To: source design. From: engineering manager. Subject: five-pocket linear electron beam evaporator

Research groups want to coat with five materials in turn without opening the vacuum chamber. We need a linear electron beam source, pockets in a row, for one small port. We expect to sell 40 a year. It is a premium product: clean vacuum and easy service come before price.

**Fits**
- Horizontal CF40 port, 35 mm bore; port and wall together up to 40 mm long. A door gives access from inside.
- All five materials evaporate from one point, straight above the port's axis, 296 mm inside the sealing face. The substrate is above.
- Room: 310 mm out from the sealing face, 130 mm wide; inside, 560 mm deep.
- Mass up to 8.5 kg, so that one person can hold it to the port.
- Our stock liners: 19.1 mm top, 14.2 mm bottom, 9.4 mm high, lifted with tweezers. Each pocket holds at least 2 cm³.

**Supplies**
- Beam: 5 kV, 600 mA, and the filament's heating current, on two bare 3 mm copper leads inside the chamber.
- Spot scanning: two circuits of 0.6 A on a four-pin plug.
- Water outside: 6 L/min at up to 4 bar, hoses with compression fittings for 6.35 mm tube. It may warm by 10 °C at full power.
- Water inside, if wanted: two 3.175 mm connections, 25 mm apart, 69 mm inside the sealing face.

**Performance**
- Base pressure 3e-11 mbar; bake at 230 °C, drained.
- Pockets changed by hand from outside: under 20 N at the fingers, each centred within 0.5 mm, staying put when released.
- Spot moves at least 5 mm either way, along and across the row.
- The whole surface of a full pocket is visible from 45° off vertical.
- Filament changed with the source in place, without realignment.

# The design

**What the brief fixes**

The worst cases are 3 kW in one pocket, air pressure on whatever carries the motion into vacuum, and a head hanging about 300 mm inside a 35 mm port.

**1. Move the pockets, not the beam**

The evaporation point is fixed, so a water-cooled bar slides through a fixed head. A moving head would shift the point and drag 5 kV leads along.

The bar must pass the port. At 28 x 20 mm its diagonal is √(28² + 20²) = 34.4 mm; a 30 x 20 bar would need 36.1 and jam. The height is a 0.8 rim recess, a 10 mm pocket, 2.1 of copper, a 5 mm water passage and 2.1 of copper. Pockets 19.5 mm wide at the top with 15° walls hold 2.24 cm³ and fit the liners. Rim recesses of 22 mm at a 25.4 pitch leave 3.4 mm between them, and four steps make a 101.6 mm stroke.

**2. Keep moving water out of the vacuum**

A rotary feedthrough with a rack inside would need flexing water hoses in the vacuum. Sliding elastomer seals would spoil the base pressure. I use an edge-welded bellows round an 18 mm push tube. Both water tubes run inside the push tube, in air, and are brazed straight into the copper, so a leak at those brazes goes to air.

The bellows works between 132 and 30.4 mm. With a free length of 115, the stroke is 88% of it. Air on its 30 mm mean diameter pushes inward with 707 mm² x 0.1013 MPa = 72 N.

**3. A drive that folds back beside the bellows**

A screw in line behind the bellows would add at least the stroke: 273 + 102 = 375 mm, over the 310 allowed, and it would block the water tubes. Screw and guide rod therefore stand side by side above the bellows, 32 mm apart.

The air load acts 48 mm from the screw. The 44.4 mm guide bush takes this as about 78 N at each end, or some 31 N of friction at 0.2. I design for 120 N. The 1/2-20 thread has a lead angle of 1.9° and locks itself. Force at the 20.5 mm crank radius is 120 x 6 x tan(1.9° + 11.3°) / 20.5 = 8 N. One pocket is exactly 20 turns. A 2.54 mm lead would halve the turns and still lock, but it doubles the pocket's error for the same error at the wheel.

Stop collars on the rod end the travel at the first and last pocket and protect the bellows. The frame, carriage and wheel are aluminium, for mass.

**4. Hanging the head from a 34 mm stem**

The head is too big for the port, so it is clamped on from inside. A stem welded into the flange carries a split clamp and a stainless beam, 35 x 8 with a 19 x 8 keel (I = 8,610 mm⁴). About 30 N of head on 224 mm bends it 30 x 224³ / (3 x 193,000 x 8,610) = 0.07 mm. The clamp's foot puts an M6 screw 19 mm from the rear edge, where it sees 30 x 250 / 19, or about 400 N.

Two bronze rollers carry the bar under the working pocket. Their flanges run in a groove and keep it within 0.2 mm sideways. A shim under the head sets their height.

**5. Bending the beam up from a hidden filament**

A filament level with the melt would be coated. Mine sits 19.5 mm below the bar's top and 21 mm in front of the pocket's centre, where the bar's edge hides it from the melt. A field of about 150 gauss gives 5 kV electrons a radius of 16 mm and turns them through roughly 250° into the pocket.

The field comes from an alnico bar between two 430 stainless poles. Common neodymium grades would lose strength in the bake; an electromagnet would need its own supply. The magnet is weakened in place until the spot is centred.

The filament stands in two molybdenum blocks on alumina standoffs. A molybdenum former lies 0.25 mm over it, and an earthed tantalum anode 1 mm over that. All but this anode is a plug-in unit on two dowels. To change a filament, loosen two lug screws, remove two emitter screws and draw the unit forward.

**6. Scanning in two directions with two cores**

Each pole carries a core with two coils. One coil from each side aids its partner and changes the field, which moves the spot across the row; the other two oppose and move it along the row. Each coil has 190 turns, about 8.2 m of 0.335 mm wire, or 1.6 ohm. The leads lie in ducts under the cooled cover, behind a guard.

**7. Keeping vapour off the other pockets**

A copper cover sits 0.5 mm above the bar, with a 25.4 mm mouth and a 120° cone. Channel shields cover the rest of the bar. The cover has its own water circuit from the inner connections, and two screws draw the copper head body against it.

**Making it, at 40 a year**

No tooling pays back, so every shape suits general machines.
- Milled: plates, carriage, bar, cover, body, poles and molybdenum blocks. Inside corners are round; seats that must line up are cut in one set-up.
- Gun-drilled: the bar's long passages, closed at the nose by a brazed plug.
- Turned: screw, nut, bushes, rollers, flange, stem and cores. The knife edge is cut after the stem is welded in.
- Laser-cut and folded: drive cover, shields and foils. Inside radius is one thickness.
- Bent: water lines and jumpers, with straights between bends.
- Welded from thin diaphragms: the bellows.
- Bought: bearings with 250 °C grease, magnet, standoffs, socket, unions and screws. Screws in blind vacuum holes are vented.

**Assembly**

1. Braze bar, plug, end block and straight tubes; braze the cover; leak-test both.
2. Weld stem to flange, push tube to bellows cap, then the bellows. Pass the water tubes through, weld the end block and bend the tube ends apart.
3. Build the drive round the bellows.
4. Wind the cores; build the head on its cover, wire it and test the coils before the guard goes on.
5. Pass the bar through the port; clamp the head on from inside; connect the cover water.
6. Gauge the filament's gap, plug the emitter in and gauge the anode's gap.

**Check against the brief**

- Port: met. Bar diagonal 34.4 and stem 34 in 35; the first part of the mount is 44.8 mm inside the sealing face, past the 40 mm of port and wall.
- Evaporation point: met for the pocket's centre, 295.8 mm; that the full beam lands in the pocket is to be tested.
- Room: met. 273 mm out (310 allowed), 116 wide over screw heads (130), 503 deep inside (560).
- Mass: met, 7.55 kg of 8.5.
- Pockets and liners: met, 2.24 cm³ each where 2 is asked, with a tweezer notch.
- Electrical connections: met, two lugs for 3 mm leads and a four-pin socket.
- Water connections: met. The outer tubes end 20 mm apart, with room for compression nuts; the inner lines end 25 mm apart, 69.3 mm inside the sealing face.
- Water: 3,000 W / (0.1 kg/s x 4,186) = 7.2 °C against 10, met at the full 6 L/min. Pressure drop, estimated at 2 bar, to be tested. That one pocket can shed 3 kW without boiling the water beside it isn't shown; the passage wall's temperature must be worked out before release.
- Base pressure and bake: to be tested. There is no elastomer, solder or grease in the vacuum.
- Hand force: met by calculation, 8 N against 20. Staying put: met, the 1.9° lead angle being well under the 11.3° friction angle.
- Centring within 0.5 mm: to be tested. An eighth of a turn is 0.16 mm.
- Spot movement: estimated at 8 mm across the row and 6 along it; to be tested.
- View of the melt: met, 57° from the worst edge of a full pocket, for the 45° asked.
- Filament change: met for changing it in place. The dowels bring the unit back with 0.05 mm of clearance; that the spot returns without realignment is to be tested.
- Price: not costed.

**Trade-offs and open points**

- Above about 0.3 A of scan current the spot starts to reach the pocket's wall, and at full sweep the rim takes part of the beam. This stays open, as 5 mm of movement takes about 0.4 A across the row and 0.5 A along it: the emitter must give a smaller spot, or the buyer be asked whether beam power may drop at wide sweep.
- The cover circuit has two compression unions inside the vacuum, and its lines have only a 2.2 mm bore. Neither is settled: the unions must pass a helium leak test after a bake or give way to welded joints, and the cover's heat and flow need a sum.
- The 1 mm anode gap sees 5 kV, so it must be gauged at each rebuild. Whether it holds when hot and coated is to be tested; if it arcs, the anode must sit higher.
- Ports longer than about 44 mm, such as many standard nipples, are ruled out.

design.py (build123d, millimetres) builds the pieces and their assembly, and ends with product, the parts list, where each made piece names the folder of its shop programs. Its other words: bodies: what moves as one, the first standing still; joins: how the copies of a body hold; joints: a tree, each at 0 in the pose drawn; stops: copies that meet at the end of a range; couples: gears, screws, belts and cables; springs: their two ends; order: each copy with the way it comes from, and how far; show: about six seconds of the product at work; stands: false if it is held, hung or bolted down; mounted: what a wall, door or bench holds; set: formed after fitting; part_of: the larger machine; in_place: wound, tied or threaded where it sits; yearly: how many are made in a year; spec: the ratings, loads, sizes and flows of such a product; harnesses: wires and cables with their ends, holds and runs, cut to length. Part 1 of 3:

FILE: design.py
"""Five-pocket linear electron beam evaporator, 3 kW, on a CF40 flange."""
from math import cos, radians, sin, tan
from typing import NamedTuple

from build123d import *

# x runs from the end plate's front into the chamber; y and z count from the push tube's axis.


def ring(diameter, count, start=0):
    angles = [radians(start + 360 * i / count) for i in range(count)]
    return [(diameter / 2 * cos(a), diameter / 2 * sin(a)) for a in angles]


# Threads
PITCH = {3: 0.5, 4: 0.7, 5: 0.8, 6: 1, 12: 1}
CLEAR = {3: 3.4, 4: 4.5, 5: 5.5, 6: 6.6}
SUNK = 2.24  # a countersunk head, in thread diameters
SIDES = (-1, 1)

# Hearth
POCKETS, POCKET_PITCH = 5, 25.4
STROKE = (POCKETS - 1) * POCKET_PITCH
POCKET_D, POCKET_DEPTH, POCKET_WALL = 19.5, 10, 15  # 2.24 cm3, for a liner of 19.1 x 9.4
RIM_D, RIM_DEPTH = 22, 0.8
LIFT_D, LIFT_DEPTH, LIFT_AT = 3, 3.5, ring(18.8, 1, 225)[0]  # a notch for tweezers beside each liner
HEAD_X = 506.5  # the pocket at work
HEARTH_X, HEARTH_L, HEARTH_W, HEARTH_H = 386, 140, 28, 20  # passes a CF40 port of 35
POCKET_XS = [HEAD_X - HEARTH_X - i * POCKET_PITCH for i in range(POCKETS)]
NOSE_CHAMFER = 1.5  # leads in under the cover
TRACK_X, TRACK_Y, TRACK_W, TRACK_DEPTH, FLARE_L, FLARE = 1, 11, 3, 1.8, 4, 0.8  # groove for the rollers' flanges
WATER_Y, PASSAGE_X, PASSAGE_Z, PASSAGE_D = 4.5, 8, -5.4, 5
LINK_D, LINK_ANGLE, THROAT_L = 4.5, 20, 7  # from each tube down to its passage
TURN_L, NOSE_SEAT, NOSE_PLUG_L, BRAZE_GAP = 11.5, 6, 6.5, 0.05  # the water turns behind a plug in the nose
TENON_W, TENON_H, TENON_L, TENON_R = 22, 14, 4, 4  # locates the hearth in its end block
BLOCK_L, BLOCK_NECK = 7, 10
GUARD = 1  # the push tube's air lies between the water tubes' brazes and the vacuum's
PUSH_D, PUSH_WALL, PUSH_END = 18, 1, HEARTH_X - BLOCK_L - BLOCK_NECK
TUBE_D, TUBE_WALL, TUBE_SOCKET, TUBE_R = 6.35, 0.9, 6.4, 12.7  # 1/4 inch tube
INLET_X, OUTLET_X = -9, -2
SPLAY_X, SPLAY, SPLAY_ANGLE = 42, 9, 30  # the ends stand 20 apart, for 1/4 inch compression fittings

# Frame
FRAME_W, FRAME_LO, FRAME_HI, PLATE_T = 109, -3, 77, 9.5
BAR, BAR_L, BAR_R = 12, 179, 1.5
BACK_X = PLATE_T + BAR_L
FRAME_L = BACK_X + PLATE_T
BAR_Y, BAR_ZS = (FRAME_W - BAR) / 2, (FRAME_LO + BAR / 2, FRAME_HI - BAR / 2)
BARS = [(s * BAR_Y, z) for s in SIDES for z in BAR_ZS]
END_TOP, END_R, NOTCH_W, NOTCH_TOP, NOTCH_R, EARTH_Y = 93, 4, 51, 22.5, 6, 40
LOBE_R, BOLT_ROOM = 38, 12.5  # the port bolts and their washers bear on the steel flange
SHEET, HOOD_L, SLOT_W, TICK_Y, TICK_L, TICK_W, TICK_DEPTH = 1.5, 196, 8, -12, 4, 0.6, 0.3
TOP_SCREW_XS, SIDE_SCREW_X, FRONT_SCREW_Z = (42, 160), 169, 30.5
DRIVE_Y, DRIVE_Z = 16, 45.5
SCREW_AT, ROD_AT, BLANK_AT = (DRIVE_Y, DRIVE_Z), (-DRIVE_Y, DRIVE_Z), (DRIVE_Y, 74)
BLANK, BLANK_HOLES = 38, [(s * 13.5, t * 13.5) for s in SIDES for t in SIDES]
MOTOR_HOLE = 12

# Screw drive
LEAD_D, LEAD, LAND_D, LAND_L, END_FLOAT = 12.7, 1.27, 10.5, 6, 0.4  # 1/2-20 UNF, which locks itself
JOURNAL, BEARING_D, BEARING_W, BEARING_RELIEF, SLIP, LEAD_IN = 8, 22, 7, 16, 0.02, 0.5  # bearing 608, which slips into an H7 seat
SEAT_D, SHAFT_D = JOURNAL + 0.005, JOURNAL - 0.03  # k5 under the bearings, a slip fit in the wheel
SHAFT_X, FLAT_X, FLAT_L, FLAT_DEPTH = -20, -11, 8, 0.5
ROD_D, ROD_SOCKET, COLLAR_D = 12, 5, 22
CARRIAGE_X, CARRIAGE_T, CARRIAGE_W, CARRIAGE_ZS = 26, 24, 58, (27, 64)
PASS_W, PASS_H, PASS_R = 17, 27, 3.5  # the carriage passes over the splayed tubes
BUSH_D, SHOULDER_D, ROD_PLAY, PLAY, GRIP = 16, 20, 0.08, 0.05, 0.05
COLLAR_L = CARRIAGE_X - PLATE_T  # each stop collar backs on a plate
COLLAR_XS, BUSH_L = (PLATE_T, BACK_X - COLLAR_L), BAR_L - 2 * COLLAR_L - STROKE
NUT_D, NUT_FLANGE_D, NUT_FLANGE_T, NUT_HOLES = 20, 37, 5, ring(29, 2, 90)
POINTER_X, POINTER_D, POINTER_H, STUD_L = 45, 6, 15, 7
WHEEL_X, WHEEL_D, WHEEL_T, WHEEL_EDGE, HUB_D, WHEEL_L = -32, 50.8, 11, 1.5, 19, 29.5
WHEEL_BORE, HUB_GROOVE = WHEEL_X + WHEEL_L - SHAFT_X + 1, 3
CRANK_AT, HANDLE_D, WAIST_D, HANDLE_L, HANDLE_FOOT = ring(41, 1, -80)[0], 6, 3.4, 30.5, 2

# Vacuum wall
CF_D, CF_T, CF_CIRCLE, CF_HOLE = 70, 12.7, 58.7, 6.7  # CF40 flange with its knife edge
CF_RECESS, KNIFE_D, KNIFE_DEPTH, KNIFE_ANGLE, CF_FLOOR = 48.3, 41.9, 0.65, 20, 1.2
CF_BOLTS, FLANGE_SCREWS = ring(CF_CIRCLE, 6), ring(CF_CIRCLE, 3, 90)
SPIGOT_D, SPIGOT_L, STEM_SOCKET = 40, 4, 6
STEM_D, STEM_BORE, NECK_D, STEM_BUSH_L, TUBE_PLAY = 34, 22, 28, 20, 0.1
PUMP_D, PUMP_AT, PUMP_FLAT = 8, 30, 2.5  # the bellows is pumped through a hole, and along a flat inside the port
BELLOWS_D, BELLOWS_BORE, BELLOWS_FREE = 38, 22, 115
CAP_X, CAP_T, CAP_NECK, CAP_SCREWS = CARRIAGE_X + CARRIAGE_T, 12, 8, ring(29, 2, 28) + ring(29, 2, -28)
PUSH_X = CAP_X + CAP_T + CAP_NECK
RIM_T, RELIEF_W, RELIEF_D = 0.5, 1.5, 35  # thin rims that the bellows is welded to
BELLOWS_L = FRAME_L - SPIGOT_L - CAP_X - CAP_T

# Mount
CLAMP_X, CLAMP_T, CLAMP_W, CLAMP_BOLT_Y = 256.5, 9.5, 51, 19.5  # for a port 44.4 long at most, with the chamber's wall
CLAMP_TOP, CLAMP_LO, SADDLE_TOP, VENT_Z = 29, -3, -5, -21
STEM_X = FRAME_L + CF_T - STEM_SOCKET
STEM_L = CLAMP_X + CLAMP_T - STEM_X
HEAD_LO, SHIM = -42, 0.5  # picked from 0.3 to 1.2 at assembly, so that the rollers lift the hearth 0.2 and it stays seated
BEAM_W, BEAM_T, BEAM_TOP = 35, 8, HEAD_LO - SHIM
BEAM_SCREW_YS, BEAM_TAIL = (-11, 11), 1
KEEL_W, KEEL_T = 19, 8  # a rib under the beam keeps its sag under 0.1
FOOT_W, FOOT_H, FOOT_L, FOOT_SCREW_X = 18, 14, 16, 275.5  # the saddle's foot takes the head's moment
BEAM_LO = BEAM_TOP - BEAM_T
EAR_W, EAR_Y = 24, 55

# Head; x counts from the pocket at work
COVER_L, COVER_REAR, COVER_FRONT, COVER_LO, HEAD_TOP = 70, 48, -68.5, 10.5, 23
CONE_ANGLE, MOUTH_D, MOUTH_LAND, WINDOW_Y, WINDOW_R = 120, 25.4, 0.6, -44, 3.2
CONE_H = HEAD_TOP - COVER_LO - MOUTH_LAND
CONE_D = MOUTH_D + 2 * CONE_H * tan(radians(CONE_ANGLE / 2))
COOLING_Y, COOLING_Z, COOLING_D, JUMPER_X, JUMPER_IN = 41, 17, 6, 24, 4
PLUG_D, PLUG_L, PLUG_SUNK = 7, 6, 1
LID_SCREWS, LID_SEAT = [(s * 23, 26.5) for s in SIDES], -17  # they draw the body against the cooled cover
POLE_T, POLE_REAR, POLE_KNEE, POLE_FOOT = 6.5, 32, -7, -40
HEAD_L = COVER_L + 2 * POLE_T
POLE_X = (COVER_L + POLE_T) / 2
GATE_W, GATE_H, GATE_R = 31, 23, 3
POLE_SCREWS, BODY_SCREWS = [(21, -2), (2, -26)], [(s * 24, -2) for s in SIDES]
DOWEL_D, DOWEL_L, POLE_DOWELS = 3, 12, [(26.5, -8), (-0.5, -16.5)]
BODY_FRONT, BODY_STEP, BODY_WALL = -11, -11.5, 16
LEDGE = 1  # anode, former, bus bars, standoffs and tie each sit on a ledge or in a groove
MAGNET_W, MAGNET_H, MAGNET_PLAY = 24, 16, 0.3  # magnetised between the poles, then weakened until the spot is centred
REBATE_Y, REBATE_Z = POLE_REAR - MAGNET_W - MAGNET_PLAY, HEAD_LO + MAGNET_H + MAGNET_PLAY
ROLLER_X, ROLLER_D, ROLLER_W, AXLE_D, AXLE_L = 12, 10, 18, 4, 40  # anode and back plate shut the axles in
ROLLER_RIM, ROLLER_PLAY = 13, 0.2  # the flange guides the hearth sideways
WELL_L, WELL_W, WELL_R, WELL_Z = 20, ROLLER_W + ROLLER_PLAY, 3.2, -22.5
ROLLER_Y, ROLLER_Z = TRACK_Y + (TRACK_W - WELL_W) / 2, -(HEARTH_H + ROLLER_D) / 2
SHIELD_T, SHIELD_L, SHIELD_W, SHIELD_TOP, SHIELD_LO = 0.8, 80, 33.4, 11.8, -3.5
TAPER_L, TAPER_H = 25, 9  # the skirts taper toward the tip
TAB_W, TAB_LO, SHIELD_RELIEF, SHIELD_SCREWS = 35, 14, 2.5, [(s * 11, 18) for s in SIDES]
PANEL_SCREW_Z, BACK_TOP, BACK_SCREWS = 10, 10, [(s * 15, 0) for s in SIDES]

# Emitter
RAIL_W, RAIL_T, RAIL_SCREW_Y = 18, 6, -31
RAIL_Z = HEAD_LO - RAIL_T / 2
MOUNT_L, MOUNT_T, MOUNT_ZS, MOUNT_SCREW_X = 54, 4, (-49, -29.5), 7
MOUNT_DOWEL_X = 20  # two dowels put the emitter back in its place
POST_X, POST_Z, POST_D, POST_L, POST_SUNK, POST_THREAD = 19, -34.5, 8, 18, 2, 7
CATHODE_T, CATHODE_XS, CATHODE_ZS = 6, (1, 24), (-39.5, -19)
HORN_X, HORN_TOP, HORN_R = 10, -13, 5  # each block holds the filament up between the sweep cores, so that the beam clears the hearth's edge
TIE_L, TIE_T, TIE_SCREW_X = 24, 3, 7
WIRE, COIL_R, COIL_PITCH, COIL_TURNS, LEG_L, FILAMENT_Z = 0.5, 1.25, 1.3, 6.5, 11, HORN_TOP + 3.5
LEG_X, LEG_HOLE = COIL_PITCH * COIL_TURNS / 2, 1
FOIL, FOIL_W, FORMER_GAP, ANODE_GAP = 0.5, 16, 0.25, 1
CATHODE_Y = POLE_FOOT - POST_SUNK + POST_L + CATHODE_T / 2
FORMER_TOP = FILAMENT_Z + COIL_R + WIRE / 2 + FORMER_GAP + FOIL
FORMER_REACH, FORMER_FOOT, FORMER_KNEE, FORMER_SCREW = 5, (1.5, 15), HORN_TOP + 1, (10, -23)
FORMER_W = FOIL_W - 4 * FOIL  # between the folds of its wings
WING_REACH, WING_TOP = 6, FORMER_TOP - 2.5 * FOIL  # the wings keep the electrons of the filament's ends off the sweep cores
ANODE_TOP = FORMER_TOP + ANODE_GAP + FOIL
ANODE_W, ANODE_REACH, ANODE_LO, ANODE_SCREWS = 30, 12.5, -31, [(s * 4, -27) for s in SIDES]
ANODE_KNEE, ANODE_LEAN = -21, 20  # it leans forward, between hearth and former
ANODE_RUN = (ANODE_TOP - FOIL - ANODE_KNEE) * tan(radians(ANODE_LEAN))
LOWER_TOP, LOWER_LO, LOWER_REACH, KEY_HOLE = HORN_TOP + 1.5, -39, 13, 2.5  # the lower anode flattens the beam's start
LOWER_SCREWS = [(s * 4, POST_Z) for s in SIDES]
DOG_D, DOG_L, LEG_SCREW_L, LEG_SCREW_Z = 2, 1, 4, HORN_TOP - 4
BUS_W, BUS_H, BUS_L, TONGUE_T, TONGUE_L = 9.5, 8, 44, 3.5, 6
BUS_Z, LEDGE_Z = CATHODE_ZS[1] - BUS_H / 2, CATHODE_ZS[1] - BUS_H
LUG_D, LUG_T, TAIL_W, TAIL_L = 9.5, BUS_W - TONGUE_T, 5, 11
WIRE_D, LUG_SCREW_X = 3, -8  # a set screw from below grips the filament's lead

# Sweep
CORE_AT, CORE_D, CORE_L, CHEEK_D, CHEEK_T = (-27, -4), 9, 16, 19.8, 1.5  # a wound core on each pole, beside the beam's arc
COIL_D, COIL_L = 18.5, 6
CAN_D, CAN_WALL, CAN_L, CAN_PLAY, CAN_HOLE = 22, 1, 14.8, 0.2, 5  # screens the coils from filament, electrons and vapour
SOCKET_AT, SLEEVE_D, SLEEVE_L, SLEEVE_THREAD, SLEEVE_SCREW = (-31.5, 9), 19, 27, 12, 4.5
SOCKET_D, SOCKET_L, SOCKET_AF, SOCKET_HEAD, WIRE_BORE = 12, 25, 16, 13, 8.5
SOCKET_PINS, PIN_D, PIN_TAIL = ring(6, 4, 45), 1, 3  # each pair of coils takes two opposite pins

# Sweep wiring: it lies in ducts under the cooled cover, where a guard screens it from filament, electrons and bus bars
LEAD_X, LEAD_Y, LEAD_PITCH = COVER_L / 2 - CHEEK_T - COIL_L, CORE_AT[0], 1.2  # four leads rise from each core
EYELET_D, EYELET_H, EYELET_BORE, EYELET_SEAT, EYELET_SUNK = 7, 4.5, 3.2, 8, 1.5  # sunk in can and cover, so that the can cannot turn
DUCT_W, DUCT_DEPTH, DUCT_R, DUCT_END_R, RIB_R = 4, 5, 3, 1.8, 0.7
DUCT_X, DUCT_Z = (DUCT_W - COVER_L) / 2, COVER_LO + DUCT_DEPTH / 2  # the middle of the duct along the near pole
INTAKE_Y, ELBOW_Y, RAMP_Y = -29, -33, -42  # the feeds turn out of the sleeve and climb into their duct
RIB_Y, LOOP_Y, FEED_Y = -57, -60, -64.5  # the ways round rib and island are the slack that lets the socket come out
SPLICE_Y, SPLICE_W, BEAD_D, BEAD_WALL, BEAD_L, BEAD_PITCH = -52, 7, 4.8, 0.8, 25, 5  # an alumina bead over each splice
BAY_L, BAY_W = BEAD_L + 3, 2 * BEAD_PITCH  # shuts the beads in
BEAD_YS, ISLAND_YS = [SPLICE_Y + s * BEAD_PITCH / 2 for s in SIDES], (FEED_Y + DUCT_W / 2, SPLICE_Y - SPLICE_W / 2)
GUARD_REAR, GUARD_GAP, GUARD_PLAY, GUARD_R = -38.5, 1.5, 0.3, 1  # it lies between the poles, clear of the beam window
GUARD_SCREWS = [(s * 19, sum(ISLAND_YS) / 2) for s in SIDES]

# Cover water
LINE_D, LINE_WALL, LINE_R = 3.175, 0.5, 12.7  # 1/8 inch tube
LINE_YS, LINE_Z = (33, 49), BEAM_LO - LINE_D / 2
LINE_X, LINE_TAIL, LINE_END_Y, LINE_END_ZS = 280, 31, 129, (-193, -168)  # both end inside the chamber
UNIONS = [(659, LINE_YS[0], LINE_Z), (672, 57, -63)]  # 26 apart, for spanners
JOG_XS = (600, 630)
UNION_L, UNION_SMALL, UNION_LARGE, STUB_L = 30, 11, 13, 21
MITRE = UNION_L - UNION_LARGE + STUB_L
JUMPER_Y, JUMPER_DROP, JUMPER_KNEE = 87, 30, -12  # run behind the head
STRAP_L, STRAP_W, STRAP_T, STRAP_GAP = 26, 12, 5, 0.3
STRAP_Y = sum(LINE_YS) / 2
AXIS = LINE_D / 2 - LINE_END_ZS[0]  # the push tube's height over the lowest point

UP, DOWN, PX, MX, PY, MY = (0, 0, 1), (0, 0, -1), (1, 0, 0), (-1, 0, 0), (0, 1, 0), (0, -1, 0)
BASE = (Align.CENTER, Align.CENTER, Align.MIN)


class Holes(NamedTuple):
    """Like holes: their mouths and the way in. A tapped hole's depth is that of its thread."""
    name: str
    places: list
    way: tuple
    d: float
    depth: float
    kind: str = "through"  # through or blind; flat, tapped, reamed, bored, chamfered or countersunk

    @property
    def core(self):
        return self.d - PITCH[self.d] if "tapped" in self.kind else self.d

    @property
    def core_depth(self):
        return self.depth + {"blind tapped": 2, "blind flat tapped": 1.5}.get(self.kind, 0) * PITCH.get(self.d, 0)

    @property
    def sink(self):
        if "chamfered" in self.kind:
            return self.d + 2 * LEAD_IN
        return SUNK * next(m for m in CLEAR if CLEAR[m] == self.d) if "countersunk" in self.kind else 0


def level(places, z):
    return [(u, v, z) for u, v in places]


def about(centre, places):
    return [(centre[0] + u, centre[1] + v) for u, v in places]


def drill(table):
    for h in table:
        with Locations(*[Plane(origin=p, z_dir=h.way) for p in h.places]):
            Cylinder(h.d / 2, h.depth, align=BASE, mode=Mode.SUBTRACT)
            if h.core_depth > h.depth:
                Cylinder(h.core / 2, h.core_depth, align=BASE, mode=Mode.SUBTRACT)
            if h.kind == "blind":  # the drill's point
                with Locations((0, 0, h.depth)):
                    Cone(h.d / 2, 0, 0.3 * h.d, align=BASE, mode=Mode.SUBTRACT)
            if h.sink:
                Cone(h.sink / 2, h.d / 2, (h.sink - h.d) / 2, align=BASE, mode=Mode.SUBTRACT)


def outline(*corners):
    """A polygon in the open sketch; a corner's third number is its radius."""
    Polygon(*[c[:2] for c in corners], align=None)
    for u, v, r in [c for c in corners if len(c) == 3]:
        fillet(vertices().sort_by_distance((u, v, 0))[0], r)


def span(u0, v0, u1, v1, mode=Mode.ADD):
    with Locations(((u0 + u1) / 2, (v0 + v1) / 2)):
        Rectangle(abs(u1 - u0), abs(v1 - v0), mode=mode)


def turned(profile, table=()):
    """A piece of revolution about z, from its (radius, z) corners."""
    with BuildPart() as part:
        with BuildSketch(Plane.XZ):
            Polygon(*profile, align=None)
        revolve(axis=Axis.Z)
        drill(table)
    return part.part


def sleeve(d, bore, length, edge=0.4):
    return [(bore / 2, 0), (d / 2 - edge, 0), (d / 2, edge), (d / 2, length - edge), (d / 2 - edge, length), (bore / 2, length)]


def stud(d, length):
    """A threaded end below z = 0, with its lead-in and relief."""
    p = PITCH[d]
    return [(d / 2 - p, -length), (d / 2, p - length), (d / 2, -2 * p), (d / 2 - 0.7 * p, -2 * p), (d / 2 - 0.7 * p, 0)]


def make_tube(d, wall, length):
    with BuildPart() as part:
        Cylinder(d / 2, length, align=BASE)
        Hole(d / 2 - wall)
    return part.part


def flat_plate(u0, v0, u1, v1, thickness, table):
    with BuildPart() as part:
        with BuildSketch():
            span(u0, v0, u1, v1)
        extrude(amount=thickness)
        drill(table)
    return part.part


# ---- Drive. Plates and round pieces have their own z along the gun, and their x, y on its y, z.

def frame_holes(inside, outward, seat, socket):
    return [Holes("frame bolts", level(BARS, inside), outward, CLEAR[6], PLATE_T),
            Holes("shaft hole", level([SCREW_AT], inside), outward, BEARING_RELIEF, PLATE_T),
            Holes("bearing seat", level([SCREW_AT], inside), outward, BEARING_D + SLIP, seat, "blind bored chamfered"),
            Holes("rod socket", level([ROD_AT], inside), outward, ROD_D + SLIP, socket, "blind bored chamfered")]


END_PLATE_HOLES = frame_holes(PLATE_T, DOWN, BEARING_W + END_FLOAT, ROD_SOCKET) + [
    Holes("rod screw", level([ROD_AT], 0), UP, CLEAR[4], PLATE_T - ROD_SOCKET, "through countersunk"),
    Holes("motor shaft", level([BLANK_AT], PLATE_T), DOWN, MOTOR_HOLE, PLATE_T),
    Holes("blank screws", level(about(BLANK_AT, BLANK_HOLES), PLATE_T), DOWN, 4, PLATE_T, "through tapped"),
    Holes("earth screws", [(s * EARTH_Y, END_TOP, PLATE_T / 2) for s in SIDES], MY, 3, 6, "blind tapped"),
    *[Holes("cover screw", [(s * FRAME_W / 2, FRONT_SCREW_Z, PLATE_T / 2)], (-s, 0, 0), 4, 8, "blind tapped") for s in SIDES]]


def make_end_plate():
    w, n = FRAME_W / 2, NOTCH_W / 2
    with BuildPart() as part:
        with BuildSketch():
            outline((-w, FRAME_LO), (-n, FRAME_LO, NOTCH_R), (-n, NOTCH_TOP, NOTCH_R), (n, NOTCH_TOP, NOTCH_R),
                    (n, FRAME_LO, NOTCH_R), (w, FRAME_LO), (w, END_TOP, END_R), (-w, END_TOP, END_R))
        extrude(amount=PLATE_T)
        drill(END_PLATE_HOLES)
    return part.part


FLANGE_PLATE_HOLES = frame_holes(0, UP, BEARING_W, ROD_SOCKET + 1) + [  # the rod's far end is free to grow
    Holes("flange spigot", [(0, 0, 0)], UP, SPIGOT_D, PLATE_T, "through bored"),
    Holes("room for the port bolts", level(CF_BOLTS, 0), UP, BOLT_ROOM, PLATE_T),
    Holes("flange screws", level(FLANGE_SCREWS, 0), UP, CLEAR[4], PLATE_T)]


def make_flange_plate():
    w = FRAME_W / 2
    with BuildPart() as part:
        with BuildSketch() as plan:
            outline((-w, FRAME_LO), (w, FRAME_LO), (w, FRAME_HI, BAR_R), (-w, FRAME_HI, BAR_R))
            Circle(LOBE_R)
            fillet(plan.vertices().group_by(Axis.Y)[0].sort_by(Axis.X)[1:-1], NOTCH_R)
        extrude(amount=PLATE_T)
        drill(FLANGE_PLATE_HOLES)
    return part.part


FRAME_BAR_HOLES = [
    Holes("front bolt", [(0, 0, 0)], UP, 6, 12, "blind tapped"),
    Holes("back bolt", [(0, 0, BAR_L)], DOWN, 6, 12, "blind tapped"),
    Holes("top screws", [(0, BAR / 2, x - PLATE_T) for x in TOP_SCREW_XS], MY, 4, BAR, "through tapped"),
    Holes("side screw", [(BAR / 2, 0, SIDE_SCREW_X - PLATE_T)], MX, 4, BAR, "through tapped")]


def make_frame_bar():
    with BuildPart() as part:
        with BuildSketch():
            RectangleRounded(BAR, BAR, BAR_R)
        extrude(amount=BAR_L)
        drill(FRAME_BAR_HOLES)
    return part.part


HOOD_TOP = FRAME_HI + SHEET
TICK_XS = [POINTER_X + i * POCKET_PITCH for i in range(POCKETS)]
SLOT_X, SLOT_L = POINTER_X + STROKE / 2, STROKE + 2 * POINTER_D
TOP_SCREWS = [(x, s * BAR_Y) for x in TOP_SCREW_XS for s in SIDES]
SIDE_SCREWS = [(PLATE_T / 2, FRONT_SCREW_Z)] + [(SIDE_SCREW_X, z) for z in BAR_ZS]
HOOD_NOTCH = (PLATE_T + 0.3, FRAME_HI - SHEET - 0.5)  # the end plate stands up through it
HOOD_HOLES = [Holes("top screws", level(TOP_SCREWS, HOOD_TOP), DOWN, CLEAR[4], SHEET)] + [
    Holes("side screws", [(x, s * (FRAME_W / 2 + SHEET), z) for x, z in SIDE_SCREWS], (0, -s, 0), CLEAR[4], SHEET) for s in SIDES]


def channel(width, lo, top, t):
    """The section of a sheet that is folded down on both sides."""
    w = width / 2
    outline((w, lo), (w, top, 2 * t), (-w, top, 2 * t), (-w, lo), (t - w, lo), (t - w, top - t, t), (w - t, top - t, t), (w - t, lo))


def make_drive_cover():
    with BuildPart() as part:
        with BuildSketch(Plane.YZ):
            channel(FRAME_W + 2 * SHEET, FRAME_LO, HOOD_TOP, SHEET)
        extrude(amount=HOOD_L)
        with BuildSketch(Plane.XZ):
            span(0, HOOD_TOP, *HOOD_NOTCH)
        extrude(amount=FRAME_W, both=True, mode=Mode.SUBTRACT)
        with BuildSketch(Plane.XY.offset(HOOD_TOP)):
            with Locations((SLOT_X, 0)):
                SlotOverall(SLOT_L, SLOT_W)
        extrude(amount=-SHEET, mode=Mode.SUBTRACT)
        with BuildSketch(Plane.XY.offset(HOOD_TOP)):
            with Locations(*[(x, TICK_Y) for x in TICK_XS]):
                Rectangle(TICK_W, TICK_L)
        extrude(amount=-TICK_DEPTH, mode=Mode.SUBTRACT)
        drill(HOOD_HOLES)
    return part.part


def make_motor_blank():
    return flat_plate(-BLANK / 2, -BLANK / 2, BLANK / 2, BLANK / 2, SHEET, [Holes("screws", level(BLANK_HOLES, 0), UP, CLEAR[4], SHEET)])


ROD_L = BAR_L + 2 * ROD_SOCKET
ROD_HOLES = [Holes("screw", [(0, 0, 0)], UP, 4, 9, "blind tapped")]


def make_guide_rod():
    with BuildPart() as part:
        Cylinder(ROD_D / 2, ROD_L, align=BASE)
        drill(ROD_HOLES)
    return part.part


COLLAR = sleeve(COLLAR_D, ROD_D + PLAY, COLLAR_L)
COLLAR_HOLES = [Holes("set screw", [(0, COLLAR_D / 2, COLLAR_L / 2)], MY, 4, COLLAR_D / 2 - 4, "through tapped")]


def make_stop_collar():
    return turned(COLLAR, COLLAR_HOLES)


CARRIAGE_HOLES = [
    Holes("cap screws", level(CAP_SCREWS, CARRIAGE_T), DOWN, CLEAR[4], CARRIAGE_T),
    Holes("bush seat", level([ROD_AT], CARRIAGE_T), DOWN, BUSH_D, CARRIAGE_T, "through bored"),
    Holes("nut seat", level([SCREW_AT], CARRIAGE_T), DOWN, NUT_D, CARRIAGE_T, "through bored"),
    Holes("nut screws", level(about(SCREW_AT, NUT_HOLES), CARRIAGE_T), DOWN, 4, 9, "blind tapped"),
    Holes("pointer", [(0, CARRIAGE_ZS[1], POINTER_X - CARRIAGE_X)], MY, 4, STUD_L + 1.5, "blind tapped")]


def make_carriage():
    w, r, (lo, hi) = CARRIAGE_W / 2, BELLOWS_D / 2, CARRIAGE_ZS
    with BuildPart() as part:
        with BuildSketch():
            outline((-r, 0), (r, 0), (r, lo, 6.5), (w, lo, 3), (w, hi, 3), (-w, hi, 3), (-w, lo, 3), (-r, lo, 6.5))
            Circle(r)
            RectangleRounded(PASS_W, PASS_H, PASS_R, mode=Mode.SUBTRACT)
        extrude(amount=CARRIAGE_T)
        drill(CARRIAGE_HOLES)
    return part.part


GUIDE_BUSH = [*sleeve(BUSH_D + GRIP, ROD_D + ROD_PLAY, BUSH_L)[:3], ((BUSH_D + GRIP) / 2, CARRIAGE_T),
              (SHOULDER_D / 2, CARRIAGE_T), *sleeve(SHOULDER_D, ROD_D + ROD_PLAY, BUSH_L)[3:]]


def make_guide_bush():
    return turned(GUIDE_BUSH)


NUT_L = CARRIAGE_T + NUT_FLANGE_T
LEAD_NUT = [(LEAD_D / 2, 0), (NUT_FLANGE_D / 2 - 0.4, 0), (NUT_FLANGE_D / 2, 0.4), (NUT_FLANGE_D / 2, NUT_FLANGE_T),
            ((NUT_D - PLAY) / 2, NUT_FLANGE_T), ((NUT_D - PLAY) / 2, NUT_L - 0.4), (NUT_D / 2 - 0.4, NUT_L), (LEAD_D / 2, NUT_L)]
LEAD_NUT_HOLES = [Holes("screws", level(NUT_HOLES, 0), UP, CLEAR[4], NUT_FLANGE_T)]


def make_lead_nut():
    return turned(LEAD_NUT, LEAD_NUT_HOLES)


def lead_screw_end(tip, shoulder, s):
    """From the thread out to one tip: lead-in, land, journal and the slimmer end."""
    land, seat, r = shoulder - s * LAND_L, shoulder + s * BEARING_W, SEAT_D / 2
    return [(LEAD_D / 2, land - s * (LEAD_D - LAND_D) / 2), (LAND_D / 2, land), (LAND_D / 2, shoulder),
            (r, shoulder), (r, seat), (SHAFT_D / 2, seat + s * 0.5), (SHAFT_D / 2, tip - s * 0.4), (SHAFT_D / 2 - 0.4, tip), (0, tip)]


SCREW_NEAR = lead_screw_end(SHAFT_X, PLATE_T, -1)
SCREW_FAR = lead_screw_end(BACK_X + BEARING_W + 2, BACK_X, 1)


def make_lead_screw():
    with BuildPart() as part:
        add(turned(SCREW_NEAR[::-1] + SCREW_FAR))
        with Locations((0, -JOURNAL / 2, FLAT_X)):  # flat for the wheel's set screw
            Box(JOURNAL, 2 * FLAT_DEPTH, FLAT_L, mode=Mode.SUBTRACT)
    return part.part


WHEEL = [(0, 0), (WHEEL_D / 2 - WHEEL_EDGE, 0), (WHEEL_D / 2, WHEEL_EDGE), (WHEEL_D / 2, WHEEL_T - WHEEL_EDGE),
         (WHEEL_D / 2 - WHEEL_EDGE, WHEEL_T), (HUB_D / 2, WHEEL_T), (HUB_D / 2, WHEEL_L), (0, WHEEL_L)]
WHEEL_HOLES = [Holes("handle", level([CRANK_AT], 0), UP, 4, WHEEL_T, "through tapped"),
               Holes("set screw", [(0, -HUB_D / 2, FLAT_X - WHEEL_X)], PY, 4, HUB_D / 2 - 2, "through tapped")]


def make_handwheel():
    with BuildPart() as part:
        add(turned(WHEEL, WHEEL_HOLES))
        with Locations((0, 0, WHEEL_L)):
            Hole(JOURNAL / 2, WHEEL_BORE)
        with BuildSketch(Plane.XZ):
            span(HUB_D / 2 - 0.5, WHEEL_L - HUB_GROOVE - 1, HUB_D / 2, WHEEL_L - HUB_GROOVE)
        revolve(axis=Axis.Z, mode=Mode.SUBTRACT)
    return part.part


def make_handle():
    r, knob = HANDLE_D / 2, HANDLE_L - HANDLE_D / 2
    with BuildPart() as part:
        with BuildSketch(Plane.XZ):
            with BuildLine():
                Polyline((0, HANDLE_L), (0, -STUD_L), *stud(4, STUD_L), (r, 0), (r, HANDLE_FOOT))
                ThreePointArc((r, HANDLE_FOOT), (WAIST_D / 2, (HANDLE_FOOT + knob) / 2), (r, knob))
                RadiusArc((r, knob), (0, HANDLE_L), -r)
            make_face()
        revolve(axis=Axis.Z)
    return part.part


POINTER = [(0, -STUD_L), *stud(4, STUD_L), (POINTER_D / 2, 0), (POINTER_D / 2, POINTER_H - 1.5), (POINTER_D / 2 - 1.5, POINTER_H), (0, POINTER_H)]


def make_pointer():
    return turned(POINTER)


# ---- Vacuum wall

def weld_rim(z, s):
    """A thin rim on the end face at z, with a relief behind it."""
    return [(BELLOWS_D / 2, z), (BELLOWS_D / 2, z + s * RIM_T), (RELIEF_D / 2, z + s * RIM_T), (RELIEF_D / 2, z + s * (RIM_T + RELIEF_W))]


KNIFE = [(CF_RECESS / 2, CF_T), (CF_RECESS / 2, CF_T - KNIFE_DEPTH - (CF_RECESS - KNIFE_D) / 2 * tan(radians(KNIFE_ANGLE))),
         (KNIFE_D / 2, CF_T - KNIFE_DEPTH), (KNIFE_D / 2 - (CF_FLOOR - KNIFE_DEPTH) * tan(radians(KNIFE_ANGLE)), CF_T - CF_FLOOR)]
FLANGE_RIM, CAP_RIM = weld_rim(-SPIGOT_L, 1), weld_rim(CAP_T, -1)
FLANGE_OUT = [((SPIGOT_D - PLAY) / 2, FLANGE_RIM[-1][1]), ((SPIGOT_D - PLAY) / 2, 0),
              (CF_D / 2 - 0.5, 0), (CF_D / 2, 0.5), (CF_D / 2, CF_T - 0.5), (CF_D / 2 - 0.5, CF_T)]
FLANGE_IN = [(STEM_D / 2, CF_T - CF_FLOOR), (STEM_D / 2, CF_T - STEM_SOCKET), (BELLOWS_BORE / 2, CF_T - STEM_SOCKET), (BELLOWS_BORE / 2, -SPIGOT_L)]
FLANGE_HOLES = [Holes("port bolts", level(CF_BOLTS, 0), UP, CF_HOLE, CF_T),
                Holes("plate screws", level(FLANGE_SCREWS, 0), UP, 4, 8, "blind tapped")]


def make_flange():
    return turned(FLANGE_RIM + FLANGE_OUT + KNIFE + FLANGE_IN, FLANGE_HOLES)


STEM = [(STEM_BORE / 2, 0), (STEM_D / 2 - 0.5, 0), ((STEM_D - PLAY) / 2, 0.5), ((STEM_D - PLAY) / 2, STEM_L - CLAMP_T),
        (NECK_D / 2, STEM_L - CLAMP_T), (NECK_D / 2, STEM_L - 0.4), (NECK_D / 2 - 0.4, STEM_L), (STEM_BORE / 2, STEM_L)]
STEM_HOLES = [Holes("pump-out for the bellows", [(STEM_D / 2 - PUMP_FLAT, 0, PUMP_AT)], MX, PUMP_D, 6)]
FLAT_FROM = PUMP_AT - PUMP_D


def make_stem():
    with BuildPart() as part:
        add(turned(STEM, STEM_HOLES))
        with Locations((STEM_D / 2, 0, FLAT_FROM)):
            Box(2 * PUMP_FLAT, STEM_D, STEM_L, align=BASE, mode=Mode.SUBTRACT)
    return part.part


STEM_BUSH = sleeve(STEM_BORE + GRIP, PUSH_D + TUBE_PLAY, STEM_BUSH_L)


def make_stem_bush():
    return turned(STEM_BUSH)


def make_bellows():
    return make_tube(BELLOWS_D, (BELLOWS_D - BELLOWS_BORE) / 2, BELLOWS_L)


CAP = [(PUSH_D / 2 - PUSH_WALL, CAP_T + CAP_NECK), (PUSH_D / 2, CAP_T + CAP_NECK), (PUSH_D / 2, CAP_T), *CAP_RIM,
       (BELLOWS_D / 2, CAP_RIM[-1][1]), (BELLOWS_D / 2, 0.4), (BELLOWS_D / 2 - 0.4, 0), (PUSH_D / 2 - PUSH_WALL, 0)]
CAP_HOLES = [Holes("carriage screws", level(CAP_SCREWS, 0), UP, 4, 7.5, "blind tapped")]


def make_bellows_cap():
    return turned(CAP, CAP_HOLES)


# ---- Hearth

def make_push_tube():
    return make_tube(PUSH_D, PUSH_WALL, PUSH_END - PUSH_X)


def bent_tube(path, d, wall, radius, mitre=None):
    with BuildPart() as part:
        with BuildLine() as centre:
            FilletPolyline(*path, radius=radius)
        with BuildSketch(Plane(origin=path[0], z_dir=Vector(path[1]) - Vector(path[0]))):
            Circle(d / 2)
            Circle(d / 2 - wall, mode=Mode.SUBTRACT)
        sweep(path=centre.wire())
        if mitre:
            with Locations(Plane(origin=(0, 0, 0), z_dir=mitre)):
                Cylinder(1.5 * d, 1.5 * d, align=BASE, mode=Mode.SUBTRACT)
    return part.part


def splayed_tube(end, side):
    """It runs from its socket in the hearth along z; its end is bent aside once the push tube is welded."""
    knee, run = HEARTH_X - SPLAY_X, SPLAY / tan(radians(SPLAY_ANGLE))
    return bent_tube([(0, 0, 0), (0, 0, knee), (0, side * SPLAY, knee + run), (0, side * SPLAY, HEARTH_X - end)], TUBE_D, TUBE_WALL, TUBE_R)


def make_inlet_tube():
    return splayed_tube(INLET_X, -1)


def make_outlet_tube():
    return splayed_tube(OUTLET_X, 1)


MORTISE = TENON_L + GUARD
END_BLOCK_HOLES = [Holes("bore", [(0, 0, -BLOCK_NECK)], UP, PUSH_D - 2 * PUSH_WALL, BLOCK_NECK + BLOCK_L - MORTISE + GUARD / 2, "blind flat")]


def make_end_block():
    with BuildPart() as part:
        Box(HEARTH_W, HEARTH_H, BLOCK_L, align=BASE)
        with BuildSketch():  # weld neck
            Circle(PUSH_D / 2)
        extrude(amount=-BLOCK_NECK)
        with BuildSketch(Plane.XY.offset(BLOCK_L)):
            RectangleRounded(TENON_W + BRAZE_GAP, TENON_H + BRAZE_GAP, TENON_R)
        extrude(amount=-MORTISE, mode=Mode.SUBTRACT)
        drill(END_BLOCK_HOLES)
    return part.part


POCKET_FLOOR_D = POCKET_D - 2 * POCKET_DEPTH * tan(radians(POCKET_WALL))
LINK_WAY = (cos(radians(LINK_ANGLE)), 0, -sin(radians(LINK_ANGLE)))
LINK_Z = TENON_L / 2 * tan(radians(LINK_ANGLE))  # the drill passes the middle of the tube's socket
PASSAGES = Holes("water passages", [(HEARTH_L, s * WATER_Y, PASSAGE_Z) for s in SIDES], MX, PASSAGE_D, HEARTH_L - PASSAGE_X, "blind")
HEARTH_HOLES = [
    Holes("tweezer notches", [(x + LIFT_AT[0], LIFT_AT[1], HEARTH_H / 2) for x in POCKET_XS], DOWN, LIFT_D, LIFT_DEPTH, "blind flat"),
    Holes("tube sockets", [(-TENON_L, s * WATER_Y, 0) for s in SIDES], PX, TUBE_SOCKET, TENON_L, "blind flat")]
DUCTS = [
    Holes("links", [(-TENON_L, s * WATER_Y, LINK_Z) for s in SIDES], LINK_WAY, LINK_D, (PASSAGE_Z - LINK_Z) / LINK_WAY[2], "blind"),
    Holes("throats", [(-TENON_L, s * WATER_Y, 0) for s in SIDES], PX, LINK_D, THROAT_L, "blind")]


def track(width, start, beyond=0):
    """The corners of the groove under the hearth, from its middle line; it flares at the nose."""
    side = [(start, width / 2), (HEARTH_L - FLARE_L, width / 2), (HEARTH_L + beyond, width / 2 + FLARE * (1 + beyond / FLARE_L))]
    return [(x, -y) for x, y in side] + side[::-1]


def make_hearth():
    with BuildPart() as part:
        Box(HEARTH_L, HEARTH_W, HEARTH_H, align=(Align.MIN, Align.CENTER, Align.CENTER))
        chamfer(part.edges().group_by(Axis.X)[-1].sort_by(Axis.Z)[-1], NOSE_CHAMFER)
        with BuildSketch(Plane.YZ):
            RectangleRounded(TENON_W, TENON_H, TENON_R)
        extrude(amount=-TENON_L)
        with Locations(*[(x, 0, HEARTH_H / 2 - RIM_DEPTH) for x in POCKET_XS]):
            Cylinder(RIM_D / 2, RIM_DEPTH, align=BASE, mode=Mode.SUBTRACT)
            Cone(POCKET_FLOOR_D / 2, POCKET_D / 2, POCKET_DEPTH, align=(Align.CENTER, Align.CENTER, Align.MAX), mode=Mode.SUBTRACT)
        with BuildSketch(Plane.XY.offset(-HEARTH_H / 2)):
            outline(*about((0, TRACK_Y), track(TRACK_W, TRACK_X)))
        extrude(amount=TRACK_DEPTH, mode=Mode.SUBTRACT)
        for width, depth in ((NOSE_SEAT, NOSE_PLUG_L), (PASSAGE_D, TURN_L)):
            with BuildSketch(Plane.YZ.offset(HEARTH_L)), Locations((0, PASSAGE_Z)):
                SlotCenterToCenter(2 * WATER_Y, width)
            extrude(amount=-depth, mode=Mode.SUBTRACT)
        drill([PASSAGES, *HEARTH_HOLES, *DUCTS])
    return part.part


def make_nose_plug():
    with BuildPart() as part:
        with BuildSketch():
            SlotCenterToCenter(2 * WATER_Y, NOSE_SEAT - BRAZE_GAP)
        extrude(amount=NOSE_PLUG_L)
    return part.part


PLUG = sleeve(PLUG_D - BRAZE_GAP, 0, PLUG_L, 0.3)


def make_plug():
    return turned(PLUG)


# ---- Mount

CLAMP_CAP_HOLES = [Holes("bolts", [(s * CLAMP_BOLT_Y, CLAMP_TOP, CLAMP_T / 2) for s in SIDES], MY, CLEAR[6], CLAMP_TOP - CLAMP_LO)]


def make_clamp_cap():
    with BuildPart() as part:
        with BuildSketch():
            span(-CLAMP_W / 2, CLAMP_LO, CLAMP_W / 2, CLAMP_TOP)
            span(-NECK_D / 2, CLAMP_LO, NECK_D / 2, 0, Mode.SUBTRACT)
            Circle(NECK_D / 2, mode=Mode.SUBTRACT)
        extrude(amount=CLAMP_T)
        drill(CLAMP_CAP_HOLES)
    return part.part


SADDLE_NOTCH = BEAM_W + 0.4
SADDLE_HOLES = [Holes("vents", [(s * CLAMP_BOLT_Y, VENT_Z, 0) for s in SIDES], UP, 2, CLAMP_T),
                Holes("bolts", [(s * CLAMP_BOLT_Y, SADDLE_TOP, CLAMP_T / 2) for s in SIDES], MY, 6, 14, "blind tapped"),
                Holes("beam screws", [(y, BEAM_TOP, CLAMP_T / 2) for y in BEAM_SCREW_YS], PY, 4, 13.5, "blind tapped"),
                Holes("foot screw", [(0, BEAM_TOP, FOOT_SCREW_X - CLAMP_X)], PY, 6, FOOT_H, "through tapped")]


def make_clamp_saddle():
    with BuildPart() as part:
        with BuildSketch():
            span(-CLAMP_W / 2, BEAM_LO, CLAMP_W / 2, SADDLE_TOP)
            Circle(NECK_D / 2, mode=Mode.SUBTRACT)
            span(-SADDLE_NOTCH / 2, BEAM_LO, SADDLE_NOTCH / 2, BEAM_TOP, Mode.SUBTRACT)
        extrude(amount=CLAMP_T)
        with BuildSketch(Plane.XY.offset(CLAMP_T)):
            span(-FOOT_W / 2, BEAM_TOP, FOOT_W / 2, BEAM_TOP + FOOT_H)
        extrude(amount=FOOT_L)
        drill(SADDLE_HOLES)
    return part.part


KEEL = (CLAMP_X + CLAMP_T + 0.5 - HEAD_X, -KEEL_W / 2, HEAD_L / 2, KEEL_W / 2)
BEAM_HOLES = [Holes("saddle screws", [(CLAMP_X + CLAMP_T / 2 - HEAD_X, y, 0) for y in BEAM_SCREW_YS], UP, CLEAR[4], BEAM_T, "through countersunk"),
              Holes("foot screw", [(FOOT_SCREW_X - HEAD_X, 0, -KEEL_T)], UP, CLEAR[6], KEEL_T + BEAM_T, "through countersunk"),
              Holes("body screws", level(BODY_SCREWS, -KEEL_T), UP, CLEAR[5], KEEL_T + BEAM_T),
              Holes("strap screw", [(0, STRAP_Y, 0)], UP, 4, BEAM_T, "through tapped")]


def make_beam():
    x0, x1, w, e = CLAMP_X - BEAM_TAIL - HEAD_X, HEAD_L / 2, BEAM_W / 2, EAR_W / 2
    with BuildPart() as part:
        with BuildSketch():
            outline((x0, -w), (x1, -w), (x1, w), (e, w, 4), (e, EAR_Y, 4), (-e, EAR_Y, 4), (-e, w, 4), (x0, w))
        extrude(amount=BEAM_T)
        with BuildSketch():
            span(*KEEL)
        extrude(amount=-KEEL_T)
        drill(BEAM_HOLES)
    return part.part


def make_shim():
    return flat_plate(-HEAD_L / 2, -BEAM_W / 2, HEAD_L / 2, BEAM_W / 2, SHIM, [Holes("body screws", level(BODY_SCREWS, 0), UP, CLEAR[5], SHIM)])


# ---- Head. Body and cover have their origin on the axis, at the pocket at work.

BODY_HOLES = [
    *[Holes("pole screws", [(s * COVER_L / 2, y, z) for y, z in POLE_SCREWS], (-s, 0, 0), 4, 11, "blind tapped") for s in SIDES],
    *[Holes("pole dowel, open to a screw's hole or a well", [(s * COVER_L / 2, y, z)], (-s, 0, 0), DOWEL_D, COVER_L / 2 - x, "through reamed")
      for s in SIDES for (y, z), x in zip(POLE_DOWELS, (LID_SCREWS[1][0] + 1, ROLLER_X + WELL_L / 2))],
    Holes("lid screws", level(LID_SCREWS, REBATE_Z), UP, CLEAR[4], COVER_LO - REBATE_Z),
    Holes("lid screws' heads", level(LID_SCREWS, REBATE_Z), UP, 7.5, LID_SEAT - REBATE_Z, "blind flat"),
    Holes("axles", [(s * ROLLER_X, BODY_FRONT, ROLLER_Z) for s in SIDES], PY, AXLE_D, POLE_REAR - BODY_FRONT, "through reamed"),
    Holes("anode screws", [(x, BODY_FRONT, z) for x, z in ANODE_SCREWS], PY, 3, 6.5, "blind tapped"),
    Holes("back plate screws", [(x, POLE_REAR, z) for x, z in BACK_SCREWS], MY, 3, 6, "blind tapped"),
    Holes("beam screws", level(BODY_SCREWS, HEAD_LO), UP, 5, 9.5, "blind tapped")]


def make_head_body():
    with BuildPart() as part:
        with BuildSketch(Plane.YZ):
            outline((BODY_FRONT - LEDGE, HEAD_LO), (REBATE_Y, HEAD_LO), (REBATE_Y, REBATE_Z), (POLE_REAR, REBATE_Z), (POLE_REAR, COVER_LO),
                    (BODY_WALL, COVER_LO), (BODY_WALL, BODY_STEP), (BODY_FRONT, BODY_STEP), (BODY_FRONT, ANODE_LO), (BODY_FRONT - LEDGE, ANODE_LO))
        extrude(amount=COVER_L / 2, both=True)
        with BuildSketch(Plane.XY.offset(BODY_STEP)):
            with Locations(*[(s * ROLLER_X, ROLLER_Y) for s in SIDES]):
                RectangleRounded(WELL_L, WELL_W, WELL_R)
        extrude(amount=WELL_Z - BODY_STEP, mode=Mode.SUBTRACT)
        drill(BODY_HOLES)
    return part.part

FAR_POLE_HOLES = [Holes("body screws", level(POLE_SCREWS, POLE_T), DOWN, CLEAR[4], POLE_T),
                  Holes("dowels", level(POLE_DOWELS, POLE_T), DOWN, DOWEL_D + PLAY, POLE_T, "through reamed"),
                  Holes("core screw", level([CORE_AT], POLE_T), DOWN, CLEAR[4], POLE_T),
                  Holes("shield screws", level(SHIELD_SCREWS, POLE_T), DOWN, CLEAR[3], POLE_T),
                  Holes("front plate screw", [(COVER_FRONT, PANEL_SCREW_Z, POLE_T / 2)], PX, 3, 6, "blind tapped"),
                  Holes("rail screw", [(RAIL_SCREW_Y, HEAD_LO, POLE_T / 2)], PY, 3, 7, "blind tapped")]
NEAR_POLE_HOLES = FAR_POLE_HOLES + [Holes("sleeve thread", level([SOCKET_AT], POLE_T), DOWN, SLEEVE_THREAD, POLE_T, "through tapped")]


def make_far_pole(table=FAR_POLE_HOLES):
    with BuildPart() as part:
        with BuildSketch():
            outline((POLE_REAR, HEAD_LO), (POLE_REAR, HEAD_TOP), (COVER_FRONT, HEAD_TOP), (COVER_FRONT, POLE_KNEE), (POLE_FOOT, HEAD_LO))
            RectangleRounded(GATE_W, GATE_H, GATE_R, mode=Mode.SUBTRACT)
        extrude(amount=POLE_T)
        drill(table)
    return part.part


def make_near_pole():
    return make_far_pole(NEAR_POLE_HOLES)


COVER_HOLES = [
    Holes("plug's seat", [(-COVER_L / 2, COOLING_Y, COOLING_Z)], PX, PLUG_D, PLUG_SUNK + PLUG_L, "blind flat"),
    Holes("water passage", [(-COVER_L / 2, COOLING_Y, COOLING_Z)], PX, COOLING_D, COVER_L / 2 + JUMPER_X + 5, "blind"),
    Holes("jumper sockets", [(s * JUMPER_X, COOLING_Y, COVER_LO) for s in SIDES], UP, TUBE_SOCKET, COOLING_Z - COVER_LO, "blind flat"),
    Holes("lid screws", level(LID_SCREWS, COVER_LO), UP, 4, 8.5, "blind tapped"),
    Holes("eyelets' seats", [(s * LEAD_X, LEAD_Y, COVER_LO) for s in SIDES], UP, EYELET_SEAT, EYELET_SUNK, "blind flat"),
    Holes("guard screws", level(GUARD_SCREWS, COVER_LO), UP, 3, 6.5, "blind tapped"),
    *[Holes("shield screws", [(s * COVER_L / 2, y, z) for y, z in SHIELD_SCREWS], (-s, 0, 0), 3, 5.5, "blind tapped") for s in SIDES]]


def wire_ducts():
    """One from the socket and one from each core run to the front, and meet round an island that takes the guard's screws."""
    w, r = DUCT_W / 2, DUCT_R
    inner, outer, mouth, end, rear = LEAD_X - w, LEAD_X + w, DUCT_X - DUCT_W, LEAD_Y + w, SPLICE_Y + SPLICE_W / 2
    with BuildSketch() as plan:
        outline((mouth, FEED_Y - w), (outer, FEED_Y - w, r), (outer, end, DUCT_END_R), (inner, end, DUCT_END_R), (inner, rear, r),
                (-inner, rear, r), (-inner, end, DUCT_END_R), (-outer, end, DUCT_END_R), (-outer, RIB_Y, RIB_R), (DUCT_X + w, RIB_Y, RIB_R),
                (DUCT_X + w, INTAKE_Y, r), (mouth, INTAKE_Y))
        with Locations((0, sum(ISLAND_YS) / 2)):
            RectangleRounded(2 * inner, ISLAND_YS[1] - ISLAND_YS[0], r, mode=Mode.SUBTRACT)
    return plan.face()


def splice_bay():
    with BuildSketch() as plan, Locations((0, SPLICE_Y)):
        RectangleRounded(BAY_L, BAY_W, DUCT_END_R)
    return plan.face()


def make_hearth_cover():
    ducts = [wire_ducts(), splice_bay()]
    with BuildPart() as part:
        with BuildSketch(Plane.XY.offset(COVER_LO)):
            span(-COVER_L / 2, COVER_FRONT, COVER_L / 2, COVER_REAR)
            with BuildSketch(mode=Mode.SUBTRACT):  # mouth and beam window
                outline((-MOUTH_D / 2, 0), (-MOUTH_D / 2, WINDOW_Y, WINDOW_R), (MOUTH_D / 2, WINDOW_Y, WINDOW_R), (MOUTH_D / 2, 0))
                Circle(MOUTH_D / 2)
        extrude(amount=HEAD_TOP - COVER_LO)
        with Locations((0, 0, COVER_LO + MOUTH_LAND)):
            Cone(MOUTH_D / 2, CONE_D / 2, CONE_H, align=BASE, mode=Mode.SUBTRACT)
        with BuildSketch(Plane.XY.offset(COVER_LO)):
            add(ducts)
        extrude(amount=DUCT_DEPTH, mode=Mode.SUBTRACT)
        drill(COVER_HOLES)
    return part.part


def make_shield():
    """Its tab lies on a pole at x = 0, and the channel runs out along x."""
    t = SHIELD_T
    with BuildPart() as part:
        with BuildSketch(Plane.YZ.offset(SHIELD_RELIEF)):
            channel(SHIELD_W, SHIELD_LO, SHIELD_TOP, t)
        extrude(amount=SHIELD_L - SHIELD_RELIEF)
        with BuildSketch(Plane.XZ):
            outline((SHIELD_L - TAPER_L, SHIELD_LO), (SHIELD_L, SHIELD_LO), (SHIELD_L, SHIELD_LO + TAPER_H))
        extrude(amount=SHIELD_W, both=True, mode=Mode.SUBTRACT)
        with BuildSketch(Plane.XZ):
            outline((0, TAB_LO), (0, SHIELD_TOP - t, 2 * t), (SHIELD_RELIEF, SHIELD_TOP - t), (SHIELD_RELIEF, SHIELD_TOP), (t, SHIELD_TOP, t), (t, TAB_LO))
        extrude(amount=SHIELD_W / 2 - 2 * t, both=True)
        with BuildSketch(Plane.YZ):
            span(-TAB_W / 2, TAB_LO, TAB_W / 2, HEAD_TOP)
            with Locations(*SHIELD_SCREWS):
                Circle(CLEAR[3] / 2, mode=Mode.SUBTRACT)
        extrude(amount=t)
    return part.part


def make_front_plate():
    screws = Holes("screws", [(s * POLE_X, PANEL_SCREW_Z, 0) for s in SIDES], UP, CLEAR[3], SHEET)
    return flat_plate(-HEAD_L / 2, POLE_KNEE, HEAD_L / 2, HEAD_TOP, SHEET, [screws])


def make_back_plate():
    return flat_plate(-HEAD_L / 2, HEAD_LO, HEAD_L / 2, BACK_TOP, SHEET, [Holes("screws", level(BACK_SCREWS, 0), UP, CLEAR[3], SHEET)])


TREAD_W = ROLLER_W - TRACK_W + ROLLER_PLAY
ROLLER = [*sleeve(ROLLER_D, AXLE_D + PLAY, ROLLER_W)[:3], (ROLLER_D / 2, TREAD_W),
          *[(r, TREAD_W + z) for r, z in sleeve(ROLLER_RIM, AXLE_D + PLAY, ROLLER_W - TREAD_W)[1:]]]


def make_roller():
    return turned(ROLLER)


# ---- Emitter

RAIL_HOLES = [Holes("pole screws", [(s * POLE_X, RAIL_SCREW_Y, RAIL_T) for s in SIDES], DOWN, CLEAR[3], RAIL_T),
              Holes("emitter screws", [(s * MOUNT_SCREW_X, POLE_FOOT, RAIL_T / 2) for s in SIDES], PY, 3, 7, "blind tapped"),
              Holes("dowels", [(s * MOUNT_DOWEL_X, POLE_FOOT, RAIL_T / 2) for s in SIDES], PY, DOWEL_D, RAIL_W, "through reamed")]


def make_emitter_rail():
    return flat_plate(-HEAD_L / 2, POLE_FOOT, HEAD_L / 2, POLE_FOOT + RAIL_W, RAIL_T, RAIL_HOLES)


MOUNT_SCREWS, POSTS = [(s * MOUNT_SCREW_X, RAIL_Z) for s in SIDES], [(s * POST_X, POST_Z) for s in SIDES]
MOUNT_DOWELS = [(s * MOUNT_DOWEL_X, RAIL_Z) for s in SIDES]
